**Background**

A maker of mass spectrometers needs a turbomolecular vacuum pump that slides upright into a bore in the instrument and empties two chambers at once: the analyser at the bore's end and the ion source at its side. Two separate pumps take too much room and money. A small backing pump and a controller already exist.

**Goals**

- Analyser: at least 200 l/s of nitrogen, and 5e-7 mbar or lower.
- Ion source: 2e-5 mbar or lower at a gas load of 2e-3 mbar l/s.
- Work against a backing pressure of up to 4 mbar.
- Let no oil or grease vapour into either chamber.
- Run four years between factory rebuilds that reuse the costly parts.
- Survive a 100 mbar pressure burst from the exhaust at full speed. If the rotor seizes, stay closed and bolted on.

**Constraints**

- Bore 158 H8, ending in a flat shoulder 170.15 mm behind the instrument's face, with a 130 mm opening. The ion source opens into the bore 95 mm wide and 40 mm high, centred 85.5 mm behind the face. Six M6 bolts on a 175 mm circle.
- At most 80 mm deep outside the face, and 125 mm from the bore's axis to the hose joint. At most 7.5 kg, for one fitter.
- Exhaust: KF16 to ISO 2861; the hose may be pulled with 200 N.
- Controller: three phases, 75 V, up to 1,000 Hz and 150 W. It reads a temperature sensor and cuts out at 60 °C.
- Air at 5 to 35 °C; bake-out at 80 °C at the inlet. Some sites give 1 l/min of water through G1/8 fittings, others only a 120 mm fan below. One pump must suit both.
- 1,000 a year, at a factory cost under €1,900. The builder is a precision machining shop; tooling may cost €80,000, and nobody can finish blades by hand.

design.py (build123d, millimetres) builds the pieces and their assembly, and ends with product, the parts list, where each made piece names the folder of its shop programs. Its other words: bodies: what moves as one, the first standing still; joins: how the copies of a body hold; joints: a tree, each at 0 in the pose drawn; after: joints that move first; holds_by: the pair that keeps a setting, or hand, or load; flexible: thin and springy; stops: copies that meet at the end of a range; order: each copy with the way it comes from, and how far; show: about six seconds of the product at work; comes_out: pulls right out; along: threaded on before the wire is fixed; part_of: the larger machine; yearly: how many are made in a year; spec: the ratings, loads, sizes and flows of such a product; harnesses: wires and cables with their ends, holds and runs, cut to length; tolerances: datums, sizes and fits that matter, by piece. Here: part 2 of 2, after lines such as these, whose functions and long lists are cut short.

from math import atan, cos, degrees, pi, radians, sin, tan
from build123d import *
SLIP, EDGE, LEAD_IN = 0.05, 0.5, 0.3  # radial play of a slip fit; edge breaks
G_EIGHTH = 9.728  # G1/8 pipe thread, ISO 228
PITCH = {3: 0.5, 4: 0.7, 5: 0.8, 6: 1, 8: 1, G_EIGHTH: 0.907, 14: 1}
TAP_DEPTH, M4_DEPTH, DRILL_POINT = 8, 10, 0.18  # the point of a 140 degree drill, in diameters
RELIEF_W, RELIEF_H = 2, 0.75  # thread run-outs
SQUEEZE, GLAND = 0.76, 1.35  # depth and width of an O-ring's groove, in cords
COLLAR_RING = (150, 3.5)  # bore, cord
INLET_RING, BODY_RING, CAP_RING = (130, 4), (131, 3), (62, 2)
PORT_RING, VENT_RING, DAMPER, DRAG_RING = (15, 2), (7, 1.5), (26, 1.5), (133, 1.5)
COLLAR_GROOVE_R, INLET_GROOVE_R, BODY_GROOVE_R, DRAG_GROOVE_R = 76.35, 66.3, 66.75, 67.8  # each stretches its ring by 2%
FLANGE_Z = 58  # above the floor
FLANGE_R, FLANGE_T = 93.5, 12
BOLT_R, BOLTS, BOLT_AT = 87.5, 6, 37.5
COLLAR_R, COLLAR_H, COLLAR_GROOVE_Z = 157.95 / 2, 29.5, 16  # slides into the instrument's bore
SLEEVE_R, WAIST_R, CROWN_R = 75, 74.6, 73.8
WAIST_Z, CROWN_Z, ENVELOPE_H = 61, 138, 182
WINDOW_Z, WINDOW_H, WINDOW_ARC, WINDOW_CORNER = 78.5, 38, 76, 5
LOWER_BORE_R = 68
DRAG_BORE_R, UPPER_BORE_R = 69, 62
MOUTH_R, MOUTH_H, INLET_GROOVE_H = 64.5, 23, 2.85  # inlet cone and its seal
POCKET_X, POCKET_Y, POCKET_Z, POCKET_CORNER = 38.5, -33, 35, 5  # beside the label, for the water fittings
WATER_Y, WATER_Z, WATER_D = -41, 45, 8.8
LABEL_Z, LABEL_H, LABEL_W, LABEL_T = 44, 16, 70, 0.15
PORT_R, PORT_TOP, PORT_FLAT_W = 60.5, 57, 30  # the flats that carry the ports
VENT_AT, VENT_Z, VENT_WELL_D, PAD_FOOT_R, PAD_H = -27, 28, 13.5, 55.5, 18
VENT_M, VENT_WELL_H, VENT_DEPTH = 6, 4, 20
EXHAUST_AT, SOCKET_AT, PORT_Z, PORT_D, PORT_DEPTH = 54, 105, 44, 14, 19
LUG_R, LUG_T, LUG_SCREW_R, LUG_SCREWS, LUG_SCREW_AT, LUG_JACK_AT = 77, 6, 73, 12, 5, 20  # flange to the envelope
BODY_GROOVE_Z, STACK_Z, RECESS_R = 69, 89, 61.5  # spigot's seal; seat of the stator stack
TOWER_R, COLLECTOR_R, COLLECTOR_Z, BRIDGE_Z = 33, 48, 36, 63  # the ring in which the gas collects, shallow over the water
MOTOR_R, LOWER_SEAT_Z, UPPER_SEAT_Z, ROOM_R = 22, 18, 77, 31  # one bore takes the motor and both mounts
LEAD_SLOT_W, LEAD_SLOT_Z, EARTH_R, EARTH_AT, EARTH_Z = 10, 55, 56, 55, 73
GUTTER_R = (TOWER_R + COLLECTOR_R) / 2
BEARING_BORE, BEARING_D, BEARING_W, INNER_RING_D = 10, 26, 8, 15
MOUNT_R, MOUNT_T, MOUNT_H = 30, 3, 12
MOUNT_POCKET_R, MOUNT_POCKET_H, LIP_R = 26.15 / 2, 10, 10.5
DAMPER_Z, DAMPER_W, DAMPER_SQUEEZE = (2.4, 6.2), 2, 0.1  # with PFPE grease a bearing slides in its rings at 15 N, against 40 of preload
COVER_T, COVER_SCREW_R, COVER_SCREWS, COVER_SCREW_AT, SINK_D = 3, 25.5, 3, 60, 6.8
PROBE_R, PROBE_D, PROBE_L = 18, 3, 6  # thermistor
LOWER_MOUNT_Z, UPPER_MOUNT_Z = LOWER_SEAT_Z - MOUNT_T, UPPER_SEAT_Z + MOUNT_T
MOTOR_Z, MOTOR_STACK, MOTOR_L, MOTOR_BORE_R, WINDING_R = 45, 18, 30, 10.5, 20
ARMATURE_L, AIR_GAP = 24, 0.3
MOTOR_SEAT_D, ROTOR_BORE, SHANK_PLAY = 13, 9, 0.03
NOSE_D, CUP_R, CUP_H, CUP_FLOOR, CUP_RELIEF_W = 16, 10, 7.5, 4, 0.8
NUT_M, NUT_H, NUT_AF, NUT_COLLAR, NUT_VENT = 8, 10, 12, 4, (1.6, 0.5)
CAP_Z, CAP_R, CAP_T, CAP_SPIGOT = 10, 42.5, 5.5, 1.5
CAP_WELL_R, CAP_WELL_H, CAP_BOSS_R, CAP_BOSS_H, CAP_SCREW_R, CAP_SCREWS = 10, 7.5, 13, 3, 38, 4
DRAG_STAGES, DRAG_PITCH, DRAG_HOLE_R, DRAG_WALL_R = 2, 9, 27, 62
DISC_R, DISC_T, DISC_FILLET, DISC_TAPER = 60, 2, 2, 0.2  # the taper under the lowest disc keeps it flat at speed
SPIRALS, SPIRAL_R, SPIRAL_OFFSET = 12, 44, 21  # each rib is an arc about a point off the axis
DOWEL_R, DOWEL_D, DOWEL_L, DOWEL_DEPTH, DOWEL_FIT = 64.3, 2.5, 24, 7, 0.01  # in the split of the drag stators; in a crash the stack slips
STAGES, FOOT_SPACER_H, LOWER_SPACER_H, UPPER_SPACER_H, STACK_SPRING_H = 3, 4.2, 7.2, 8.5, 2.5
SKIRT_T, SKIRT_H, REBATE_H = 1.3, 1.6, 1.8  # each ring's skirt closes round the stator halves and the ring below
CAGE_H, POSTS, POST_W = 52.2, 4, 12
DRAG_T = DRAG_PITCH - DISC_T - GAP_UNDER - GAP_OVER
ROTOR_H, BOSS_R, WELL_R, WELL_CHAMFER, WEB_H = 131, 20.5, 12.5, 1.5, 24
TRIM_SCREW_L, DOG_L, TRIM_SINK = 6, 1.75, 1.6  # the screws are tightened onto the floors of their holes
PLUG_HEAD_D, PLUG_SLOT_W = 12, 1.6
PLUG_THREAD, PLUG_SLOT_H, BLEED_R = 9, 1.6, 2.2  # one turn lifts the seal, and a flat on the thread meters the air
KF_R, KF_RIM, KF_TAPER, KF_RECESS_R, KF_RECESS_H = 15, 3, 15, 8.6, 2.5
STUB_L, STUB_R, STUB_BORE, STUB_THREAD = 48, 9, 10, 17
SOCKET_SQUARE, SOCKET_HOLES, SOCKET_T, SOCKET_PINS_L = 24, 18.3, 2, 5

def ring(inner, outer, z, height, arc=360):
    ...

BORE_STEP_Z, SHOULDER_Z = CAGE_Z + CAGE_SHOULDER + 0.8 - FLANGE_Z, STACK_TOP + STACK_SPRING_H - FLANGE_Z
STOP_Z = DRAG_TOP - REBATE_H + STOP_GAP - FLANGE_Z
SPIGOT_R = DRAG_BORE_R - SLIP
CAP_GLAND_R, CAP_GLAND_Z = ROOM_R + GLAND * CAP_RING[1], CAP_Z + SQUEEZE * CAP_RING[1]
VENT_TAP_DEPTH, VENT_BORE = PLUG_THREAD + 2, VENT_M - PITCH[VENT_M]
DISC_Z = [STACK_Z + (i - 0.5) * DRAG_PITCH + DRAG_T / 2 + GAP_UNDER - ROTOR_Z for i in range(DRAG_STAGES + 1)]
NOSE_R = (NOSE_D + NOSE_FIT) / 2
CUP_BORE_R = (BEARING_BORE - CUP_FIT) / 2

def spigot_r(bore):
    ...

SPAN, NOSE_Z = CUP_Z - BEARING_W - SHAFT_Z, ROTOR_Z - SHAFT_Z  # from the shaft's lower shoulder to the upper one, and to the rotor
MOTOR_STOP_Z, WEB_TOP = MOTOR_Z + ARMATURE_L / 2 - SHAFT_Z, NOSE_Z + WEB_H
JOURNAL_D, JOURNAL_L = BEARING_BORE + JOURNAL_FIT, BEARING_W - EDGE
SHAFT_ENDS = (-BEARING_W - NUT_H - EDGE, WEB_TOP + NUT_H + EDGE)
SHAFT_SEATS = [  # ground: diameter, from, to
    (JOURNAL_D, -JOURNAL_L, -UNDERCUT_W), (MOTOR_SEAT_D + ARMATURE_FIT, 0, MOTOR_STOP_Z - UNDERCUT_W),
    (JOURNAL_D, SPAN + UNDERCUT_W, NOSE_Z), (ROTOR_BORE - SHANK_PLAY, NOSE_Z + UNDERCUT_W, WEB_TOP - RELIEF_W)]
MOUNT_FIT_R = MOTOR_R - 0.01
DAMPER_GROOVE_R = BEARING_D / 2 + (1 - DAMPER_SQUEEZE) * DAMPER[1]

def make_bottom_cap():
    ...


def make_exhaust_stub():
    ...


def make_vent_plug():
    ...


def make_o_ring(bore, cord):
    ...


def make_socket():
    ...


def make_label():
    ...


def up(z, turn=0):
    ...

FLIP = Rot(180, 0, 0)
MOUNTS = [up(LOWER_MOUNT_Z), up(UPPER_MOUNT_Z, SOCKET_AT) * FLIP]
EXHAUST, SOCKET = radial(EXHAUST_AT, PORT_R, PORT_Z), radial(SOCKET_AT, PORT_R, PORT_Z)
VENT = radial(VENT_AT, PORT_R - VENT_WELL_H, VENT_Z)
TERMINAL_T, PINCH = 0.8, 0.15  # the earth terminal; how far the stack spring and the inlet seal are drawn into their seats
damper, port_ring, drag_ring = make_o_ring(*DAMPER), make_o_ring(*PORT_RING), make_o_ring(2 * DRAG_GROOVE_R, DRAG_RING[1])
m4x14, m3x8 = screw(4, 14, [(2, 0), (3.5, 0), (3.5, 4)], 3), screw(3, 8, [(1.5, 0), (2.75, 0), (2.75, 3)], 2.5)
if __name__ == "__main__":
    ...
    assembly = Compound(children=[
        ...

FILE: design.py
        up(MOTOR_Z) * ring(MOTOR_SEAT_D / 2, MOTOR_BORE_R - AIR_GAP, -ARMATURE_L / 2, ARMATURE_L),  # Motor rotor-1
        MOUNTS[1] * Pos(PROBE_R, 0, MOUNT_H + 1 - PROBE_L) * ring(0, PROBE_D / 2, 0, PROBE_L),  # Thermistor-1
        up(CAP_Z - CAP_T) * make_bottom_cap(),  # Bottom cap-1
        *[up(CAP_Z - CAP_T) * p * FLIP * m4x14 for p in PolarLocations(CAP_SCREW_R, CAP_SCREWS)],  # Cap screw
        *[up(FLANGE_Z) * p * FLIP * m4x14 for p in PolarLocations(LUG_SCREW_R, LUG_SCREWS, LUG_SCREW_AT)],  # Envelope screw
        EXHAUST * make_exhaust_stub(),  # Exhaust stub-1
        VENT * Rot(0, 0, 50) * make_vent_plug(),  # Vent plug-1
        SOCKET * make_socket(),  # Socket-1
        *[SOCKET * up(SOCKET_T) * p * m3x8 for p in GridLocations(SOCKET_HOLES, SOCKET_HOLES, 2, 2)],  # Socket screw
        up(EARTH_Z + TERMINAL_T, EARTH_AT) * Pos(EARTH_R, 0) * m3x8,  # Earth screw-1
        up(FLANGE_Z + ENVELOPE_H - INLET_GROOVE_H + INLET_RING[1] / 2) * make_o_ring(2 * (INLET_GROOVE_R - PINCH), INLET_RING[1]),  # Inlet seal-1
        up(FLANGE_Z + COLLAR_GROOVE_Z + GLAND * COLLAR_RING[1] / 2) * make_o_ring(2 * COLLAR_GROOVE_R, COLLAR_RING[1]),  # Collar seal-1
        up(BODY_GROOVE_Z + GLAND * BODY_RING[1] / 2) * make_o_ring(2 * BODY_GROOVE_R, BODY_RING[1]),  # Body seal-1
        up((CAP_Z + CAP_GLAND_Z) / 2) * make_o_ring(*CAP_RING),  # Cap seal-1
        *[p * up(-SQUEEZE * PORT_RING[1] / 2) * port_ring for p in (EXHAUST, SOCKET)],  # Port seal
        VENT * up(-SQUEEZE * VENT_RING[1] / 2) * make_o_ring(*VENT_RING),  # Vent seal-1
        up(LABEL_Z) * make_label(),  # Label-1
    ])


def made(folder, material="aluminium 6061-T6", finish="bright aluminium", **more):
    return {"folder": folder, "material": material, "finish": finish, **more}


def seal(size):
    return {"bought": f"ORING {size[0]}x{size[1]}", "material": "rubber FKM", "finish": "black rubber"}


def stainless(name, **more):
    return {"bought": name, "material": "stainless steel 304", "finish": "stainless steel", **more}


def thread(male, m, start, end, place=Location()):
    return {"male": male, "d": m, "pitch": PITCH[m], "from": (place * up(start)).position, "to": (place * up(end)).position}


def point(angle, r=1, z=0):
    return [r * cos(radians(angle)), r * sin(radians(angle)), z]


def put(name, numbers=(1,), way=(0, 0, 1), travel=30):
    return {"put": [f"{name}-{n}" for n in numbers], "from": way, "travel": travel}


def thread_lock(name, count, into):
    """A drop of vacuum-grade locking compound on the thread, on the exhaust side only."""
    return [[f"{name}-{n + 1}", into, "glue"] for n in range(count)]


def level(r, z, place=0.02, **more):
    return {"at": point(0, r, z), "place": place, **more}


def fit(r, z, size, **more):
    return {"at": point(0, r, z), "size": size, **more}


def stacked(bore, height, next_bore):
    """A ring of the stator stack: its height sets the running gaps above it."""
    return {"general": "ISO 2768-fH", "datums": [point(0, spigot_r(bore) - 2), point(0, bore - SLIP, 1)],
            "features": [level(spigot_r(next_bore) - 2, height), fit(bore - SLIP, 1, "h8"),
                         fit(bore - SKIRT_T, -SKIRT_H / 2, "H8"), fit(spigot_r(next_bore), height - 1, "h8", position=0.05)]}


def halves(name, stage):
    return [put(name, [2 * stage + 1], (1, 0, 0), 75), put(name, [2 * stage + 2], (-1, 0, 0), 75)]


BELOW = (0, 0, -1)
MOTOR = "frameless three-phase induction motor 44 x 18, vacuum potted, 75 V 963 Hz 150 W, 56000 rpm"
BEARING = "hybrid ceramic deep groove ball bearing 10 x 26 x 8, P4, radial clearance C4, shielded, lubricated for life, 75000 rpm"
LEAD_Z, RIB_AT = LEAD_SLOT_Z + 3, [SPIRAL_OFFSET, SPIRAL_R]

product = {
    "name": "Split-flow turbomolecular vacuum pump",
    "yearly": 1000,
    "part_of": "mass spectrometer",
    "pieces": {
        "Base": made("base", "aluminium A356", "cast aluminium", threads=[
            thread(False, PORT_D, -SQUEEZE * PORT_RING[1], -STUB_THREAD, EXHAUST),
            thread(False, VENT_M, -SQUEEZE * VENT_RING[1], -VENT_TAP_DEPTH, VENT),
            *[thread(False, G_EIGHTH, POCKET_X, POCKET_X - TAP_DEPTH, Location((0, WATER_Y, WATER_Z), (0, a, 0))) for a in (90, -90)]]),
        "Envelope": made("envelope", finish="polished aluminium"),
        "Rotor": made("rotor", "aluminium 7075-T6"),
        "Shaft": made("shaft", "stainless steel 420", "stainless steel", threads=[
            thread(True, NUT_M, SHAFT_ENDS[0], -JOURNAL_L - RELIEF_W), thread(True, NUT_M, SHAFT_ENDS[1], WEB_TOP)]),
        "Shaft nut": made("shaft_nut", "stainless steel 303", "stainless steel", threads=[thread(False, NUT_M, 0, NUT_H)]),
        "Centring cup": made("centring_cup", "stainless steel 420", "stainless steel"),
        "Drag stator half": made("drag_stator_half"),
        "Lower stator half": made("lower_stator_half", "stainless steel 304", "stainless steel"),
        "Upper stator half": made("upper_stator_half", "stainless steel 304", "stainless steel"),
        "Foot spacer": made("foot_spacer"),
        "Lower spacer": made("lower_spacer"),
        "Upper spacer": made("upper_spacer"),
        "Interstage cage": made("interstage_cage"),
        "Bearing mount": made("bearing_mount"),
        "Bearing cover": made("bearing_cover"),
        "Upper bearing cover": made("upper_bearing_cover"),
        "Bottom cap": made("bottom_cap"),
        "Exhaust stub": made("exhaust_stub", "stainless steel 304", "stainless steel", threads=[thread(True, PORT_D, -STUB_THREAD, -RELIEF_W)]),
        "Vent plug": made("vent_plug", "stainless steel 304", "stainless steel", threads=[thread(True, VENT_M, -PLUG_THREAD, -RELIEF_W)]),
        # The motor and the stack spring are ordered to size, and the controller is a separate unit
        "Motor stator": {"bought": MOTOR, "material": "laminated silicon steel, potted copper", "finish": "copper", "grams": 210},
        "Motor rotor": {"bought": MOTOR, "material": "laminated silicon steel, copper cage", "finish": "steel", "grams": 37},
        "Bearing outer ring": stainless(BEARING, material="stainless steel 440C", grams=12),
        "Bearing inner ring": stainless(BEARING, material="stainless steel 440C", grams=6),
        "Preload wave washer": {"bought": "wave spring washer for bearing 6000, 25.6 x 20 x 0.3, 3 waves, free height 2.25, 40 N at 1.55",
                                "material": "spring steel", "finish": "bright steel", "grams": 0.47, "flexible": True},
        "Stack wave spring": stainless("wave spring washer 123 x 113 x 0.8, 6 waves, free height 4, 260 N at 2.5",
                                       material="stainless spring steel 301", grams=12, flexible=True),
        "Height shim": stainless("ground shim ring 19 x 26 x 1.95", grams=4),  # picked to leave 0.05 between bearing and cover
        "Wear shim": stainless("shim ring 19 x 26 x 0.2, DIN 988", grams=0.4),  # keeps the wave washer off the aluminium
        "Thermistor": {"bought": "NTC thermistor probe 3 x 6, 30 kohm, PTFE leads", "material": "epoxy", "finish": "black plastic", "grams": 0.2},
        "Socket": stainless("hermetic circular connector, shell 10, 6 pins, square flange, 250 V 5 A", grams=20),
        "Label": {"bought": "self-adhesive polyester label 74 x 16", "material": "polyester film", "finish": "light grey plastic", "grams": 0.2},
        "Stator dowel": stainless("ISO2338 2.5x24"),
        "Balance screw": stainless("vented set screw M3 x 6, dog point to ISO 4028", grams=0.2,  # number and places vary
                                   threads=[thread(True, 3, 0, DOG_L - TRIM_SCREW_L)]),
        "Cover screw": stainless("ISO10642 M3x12"),
        "Cap screw": stainless("ISO4762 M4x14"),
        "Envelope screw": stainless("ISO4762 M4x14"),
        "Socket screw": stainless("ISO4762 M3x8"),
        "Earth screw": stainless("ISO4762 M3x8"),
        "Inlet seal": seal(INLET_RING), "Collar seal": seal(COLLAR_RING), "Body seal": seal(BODY_RING), "Cap seal": seal(CAP_RING),
        "Port seal": seal(PORT_RING), "Vent seal": seal(VENT_RING), "Damping ring": seal(DAMPER), "Drag stator seal": seal(DRAG_RING),
    },
    "bodies": {"frame": ["Base-1"],
               "rotor": ["Rotor-1", "Shaft-1", "Centring cup-1", "Motor rotor-1", "Shaft nut-1", "Shaft nut-2",
                         "Balance screw-1", "Balance screw-2", "Balance screw-3", "Bearing inner ring-1", "Bearing inner ring-2"],
               "vent plug": ["Vent plug-1"]},
    "joins": [
        # The upper nut, dry at 10 Nm, draws the cold rotor into its cup and carries the drive, which tends to tighten it; a puller frees it with 2 kN.
        ["Rotor-1", "Centring cup-1", "press"], ["Centring cup-1", "Shaft-1", "press"],
        ["Motor rotor-1", "Shaft-1", "press"], ["Motor stator-1", "Base-1", "press"],
        ["Stator dowel-1", "Base-1", "press"], ["Stator dowel-2", "Base-1", "press"],  # light fits; the foot spacer shuts them in
        ["Inlet seal-1", "Envelope-1", "press"],  # stretched onto its groove's inner wall
        ["Thermistor-1", "Bearing mount-2", "glue"], ["Label-1", "Base-1", "glue"],
        *thread_lock("Shaft nut", 1, "Shaft-1"), *thread_lock("Exhaust stub", 1, "Base-1"),
        *thread_lock("Cover screw", 2 * COVER_SCREWS, "Base-1"), *thread_lock("Earth screw", 1, "Base-1")],
    "joints": [{"name": "rotor", "type": "hinge", "on": "frame", "moves": "rotor", "at": [0, 0, MOTOR_Z], "axis": [0, 0, 1]},
               {"name": "vent", "type": "screw", "on": "frame", "moves": "vent plug", "at": point(VENT_AT, PORT_R - VENT_WELL_H, VENT_Z),
                "axis": point(VENT_AT), "pitch": PITCH[VENT_M], "range": [0, 360 * PLUG_THREAD / PITCH[VENT_M]], "comes_out": True,
                "holds_by": ["Vent seal-1", "Vent plug-1"]}],
    "stops": [{"joint": "vent", "at": 0, "between": ["Vent plug-1", "Base-1"]}],
    "order": [
        {"put": ["Base-1"]},
        put("Motor stator", travel=60),
        put("Stator dowel", [1, 2]),
        {"group": "spindle", "steps": [{"put": ["Shaft-1"]}, put("Motor rotor", way=BELOW, travel=55)]},
        {"put": ["@spindle"], "from": [0, 0, 1], "travel": 85},
        {"group": "upper mount", "steps": [{"put": ["Bearing mount-2"]}, put("Height shim"), put("Damping ring", [4]),
                                           put("Damping ring", [3]), put("Thermistor", way=BELOW)]},
        {"put": ["@upper mount"], "from": [0, 0, 1], "travel": 55},
        {"put": ["Bearing outer ring-2", "Bearing inner ring-2"], "from": [0, 0, 1], "travel": 50},
        put("Centring cup", travel=45), put("Earth screw"),
        put("Port seal", [2], point(SOCKET_AT)), put("Socket", way=point(SOCKET_AT)), put("Socket screw", [1, 2, 3, 4], point(SOCKET_AT)),
        put("Upper bearing cover", travel=45), put("Cover screw", [4, 5, 6]),
        {"group": "lower mount", "steps": [{"put": ["Bearing mount-1"]}, put("Wear shim", way=BELOW), put("Preload wave washer", way=BELOW),
                                           put("Damping ring", [2], BELOW), put("Damping ring", [1], BELOW)]},
        {"put": ["@lower mount"], "from": BELOW, "travel": 35},
        {"put": ["Bearing outer ring-1", "Bearing inner ring-1"], "from": BELOW, "travel": 30},
        put("Shaft nut", [1], BELOW), put("Bearing cover", [1], BELOW), put("Cover screw", [1, 2, 3], BELOW),
        put("Port seal", [1], point(EXHAUST_AT)), put("Exhaust stub", way=point(EXHAUST_AT)),
        put("Rotor", travel=40), put("Shaft nut", [2], travel=115), put("Balance screw", [3], (1, 0, 0), 50),
        *[step for i in range(DRAG_STAGES) for step in (*halves("Drag stator half", i), put("Drag stator seal", [i + 1], travel=130))],
        put("Foot spacer", travel=115), *halves("Lower stator half", 0),
        *[step for i in range(1, STAGES) for step in (put("Lower spacer", [i], travel=115), *halves("Lower stator half", i))],
        put("Interstage cage", travel=95),
        *[step for i in range(STAGES) for step in (*halves("Upper stator half", i), put("Upper spacer", [i + 1], travel=40))],
        put("Stack wave spring"), put("Body seal", travel=150), put("Envelope", travel=165),
        put("Envelope screw", range(1, LUG_SCREWS + 1), BELOW),
        put("Cap seal", way=BELOW), put("Bottom cap", way=BELOW), put("Cap screw", range(1, CAP_SCREWS + 1), BELOW),
        put("Vent seal", way=point(VENT_AT)), put("Vent plug", way=point(VENT_AT)),
        put("Balance screw", [1], travel=40), put("Balance screw", [2], (1, 0, 0), 65),
        put("Collar seal", travel=170), put("Inlet seal"), put("Label", way=(0, -1, 0)),
    ],
    "harnesses": [{
        "name": "Motor", "after": "Earth screw-1",
        "ends": {
            "socket": {"on": "Socket-1", "by": "solder", "at": point(SOCKET_AT, PORT_R - SOCKET_PINS_L, PORT_Z), "out": point(SOCKET_AT, -1),
                       "row": point(SOCKET_AT + 90), "pitch": 1.4},
            "motor": {"on": "Motor stator-1", "by": "lead", "at": point(SOCKET_AT, WINDING_R, LEAD_Z), "out": point(SOCKET_AT),
                      "row": point(SOCKET_AT + 90), "pitch": 1.4},
            "ntc": {"on": "Thermistor-1", "by": "lead", "at": point(SOCKET_AT, PROBE_R, UPPER_MOUNT_Z - MOUNT_H - 1), "out": BELOW,
                    "row": point(SOCKET_AT + 90), "pitch": 1},
            "earth": {"on": "Earth screw-1", "by": "ring M3", "at": point(EARTH_AT, EARTH_R, EARTH_Z),
                      "out": point(EARTH_AT, -1), "row": [0, 0, 1]}},
        # Nothing sticks to PTFE, so the bead of epoxy is closed round the bundle as a clip
        "holds": {"fork": {"at": point(SOCKET_AT + 35, GUTTER_R, LEAD_Z), "along": point(SOCKET_AT + 125)},
                  "floor": {"by": "glue", "on": "Base-1", "at": point(SOCKET_AT + 70, GUTTER_R, COLLECTOR_Z + 1.8), "along": point(SOCKET_AT - 20)}},
        "runs": [["motor", 37, "fork"], ["ntc", 45, point(SOCKET_AT, TOWER_R, LEAD_Z + 4), "fork"],
                 ["earth", 70, point(SOCKET_AT, GUTTER_R + 4, LEAD_Z + 8), "fork"],
                 ["fork", 65, point(SOCKET_AT + 90, GUTTER_R, PORT_Z + 4), "floor", 82, "socket"]],
        "wires": [["U", "socket.1", "motor.1", "AWG22 PTFE red", 1.8], ["V", "socket.2", "motor.2", "AWG22 PTFE black", 1.8],
                  ["W", "socket.3", "motor.3", "AWG22 PTFE blue", 1.8], ["NTC1", "socket.4", "ntc.1", "AWG26 PTFE white", 0.001],
                  ["NTC2", "socket.5", "ntc.2", "AWG26 PTFE grey", 0.001], ["PE", "socket.6", "earth.1", "AWG22 PTFE green-yellow"]]}],
    "show": [{"move": {"rotor": 360}, "seconds": 2}, {"move": {"rotor": 2520}, "seconds": 3, "steady": True},
             {"move": {"vent": 720}, "seconds": 1}],
    "tolerances": {
        "Base": {"datums": [point(0, DOWEL_R, STACK_Z), point(0, MOTOR_R, MOTOR_Z)],
                 "features": [fit(MOTOR_R, MOTOR_Z, "H6", ra=0.8), fit(MOTOR_R, LOWER_SEAT_Z + 5, "H6", position=0.02),
                              fit(SPIGOT_R, UPPER_SEAT_Z, "h7", position=0.03), fit(BODY_GROOVE_R, BODY_GROOVE_Z + 2, "h8", ra=0.8),
                              level(COVER_SCREW_R, UPPER_SEAT_Z), level(LUG_R - 1, FLANGE_Z + LUG_T)]},
        "Envelope": {"general": "ISO 2768-mK", "datums": [point(0, LUG_SCREW_R, LUG_T), point(0, DRAG_BORE_R, COLLAR_H)],
                     "features": [fit(DRAG_BORE_R, COLLAR_H, "H7", ra=0.8), fit(LOWER_BORE_R, WAIST_Z, "H8", position=0.03),
                                  fit(UPPER_BORE_R, CROWN_Z, "H8", position=0.03),
                                  level(DRAG_BORE_R - LEAD_IN, STOP_Z), level(UPPER_BORE_R - 2, SHOULDER_Z, 0.1),
                                  fit(COLLAR_R, COLLAR_H - 4, "h7", position=0.05),
                                  fit(COLLAR_GROOVE_R, COLLAR_GROOVE_Z + 2, "h8", ra=0.8), fit(SLEEVE_R, WAIST_Z - 10, "h9"),
                                  level(BOLT_R, FLANGE_T, 0.03), level(MOUTH_R + 1, ENVELOPE_H, 0.05),
                                  level(INLET_GROOVE_R + 2, ENVELOPE_H - INLET_GROOVE_H, 0.05, ra=0.8)]},
        "Rotor": {"general": "ISO 2768-fH", "datums": [point(0, NOSE_R - 1), point(0, NOSE_R, 2)],
                  "features": [fit(NOSE_R, 2, "h6", ra=0.4), fit(ROTOR_BORE / 2, WEB_H / 2, "H7", position=0.02),
                               *[level(DISC_R - 2, z, 0.03) for z in DISC_Z[1:] + [z + DISC_T for z in DISC_Z]]]},
        "Centring cup": {"datums": [point(0, CUP_BORE_R + 1), point(0, CUP_BORE_R, CUP_FLOOR / 2)],
                         "features": [fit(CUP_BORE_R, CUP_FLOOR / 2, "H5"), fit(NOSE_D / 2, CUP_H - 1, "H5", position=0.006, ra=0.4),
                                      level(CUP_BORE_R + 1, CUP_FLOOR, 0.005)]},
        "Shaft": {"datums": [point(0, INNER_RING_D / 2 - 1, SPAN), point(0, JOURNAL_D / 2, SPAN + BEARING_W / 2)],
                  "features": [*[fit(d / 2, (start + end) / 2, [-0.005, 0]) for d, start, end in SHAFT_SEATS],
                               level(MOTOR_SEAT_D / 2 - 1, 0, ra=0.4)]},
        "Bearing mount": {"datums": [point(0, COVER_SCREW_R, MOUNT_T), point(0, MOUNT_FIT_R, MOUNT_H / 2)],
                          "features": [level(LIP_R + 1, MOUNT_POCKET_H), level(COVER_SCREW_R, 0), fit(MOUNT_FIT_R, MOUNT_H / 2, "h6"),
                                       fit(MOUNT_POCKET_R, sum(DAMPER_Z) / 2, "H7", position=0.02),
                                       *[fit(DAMPER_GROOVE_R, z, "H8", position=0.02) for z in DAMPER_Z]]},
        "Drag stator half": {"general": "ISO 2768-fH", "datums": [point(0, DOWEL_R, -DRAG_PITCH / 2)],
                             "features": [level(DOWEL_R, DRAG_PITCH / 2), level(LOWER_BORE_R, DRAG_PITCH / 2 - REBATE_H),
                                          fit(SPIGOT_R, DRAG_PITCH / 2 - REBATE_H - 1, "h8"), fit(spigot_r(LOWER_BORE_R), DRAG_PITCH / 2 - 1, "h8"),
                                          *[{"at": [*RIB_AT, side * DRAG_T / 2], "place": 0.03} for side in (1, -1)]]},
        "Foot spacer": stacked(LOWER_BORE_R, FOOT_SPACER_H, LOWER_BORE_R),
        "Lower spacer": stacked(LOWER_BORE_R, LOWER_SPACER_H, LOWER_BORE_R),
        "Interstage cage": stacked(LOWER_BORE_R, CAGE_H, UPPER_BORE_R),
        "Upper spacer": stacked(UPPER_BORE_R, UPPER_SPACER_H, UPPER_BORE_R)},
    "spec": {
        "rpm": 56000, "volts": 75, "watts": 150, "mbar": 1e-7, "bake_c": 80, "range_c": [5, 35],
        "vacuum": ["Envelope-1", "Base-1", "Bottom cap-1", "Exhaust stub-1"],
        "mates": [["Exhaust stub-1", "KF16 flange", point(EXHAUST_AT, PORT_R + STUB_L, PORT_Z), point(EXHAUST_AT)],
                  ["Envelope-1", f"PCD {2 * BOLT_R:g}"], ["Base-1", "G1/8"]],
        "size": [2 * FLANGE_R, None, FLANGE_Z + ENVELOPE_H], "grams": 6300,
        "loads": [{"on": "Exhaust stub-1", "newtons": 200, "way": BELOW, "at": point(EXHAUST_AT, PORT_R + STUB_L - 1, PORT_Z + KF_R)}],  # a pull on the hose
        "flows": [{"of": "nitrogen", "in": inlet, "out": point(EXHAUST_AT, PORT_R + STUB_L - 5, PORT_Z)}
                  for inlet in (point(0, GUTTER_R, FLANGE_Z + ENVELOPE_H - 5), point(0, LUG_SCREW_R, FLANGE_Z + WINDOW_Z + WINDOW_H / 2))]
        + [{"of": "air", "in": point(VENT_AT, PORT_R - VENT_WELL_H / 2, VENT_Z + (PLUG_HEAD_D + VENT_WELL_D) / 4),
            "out": point(VENT_AT, GUTTER_R, PORT_Z), "open": {"vent": 720}, "shut": {"vent": 0}}],
    },
}
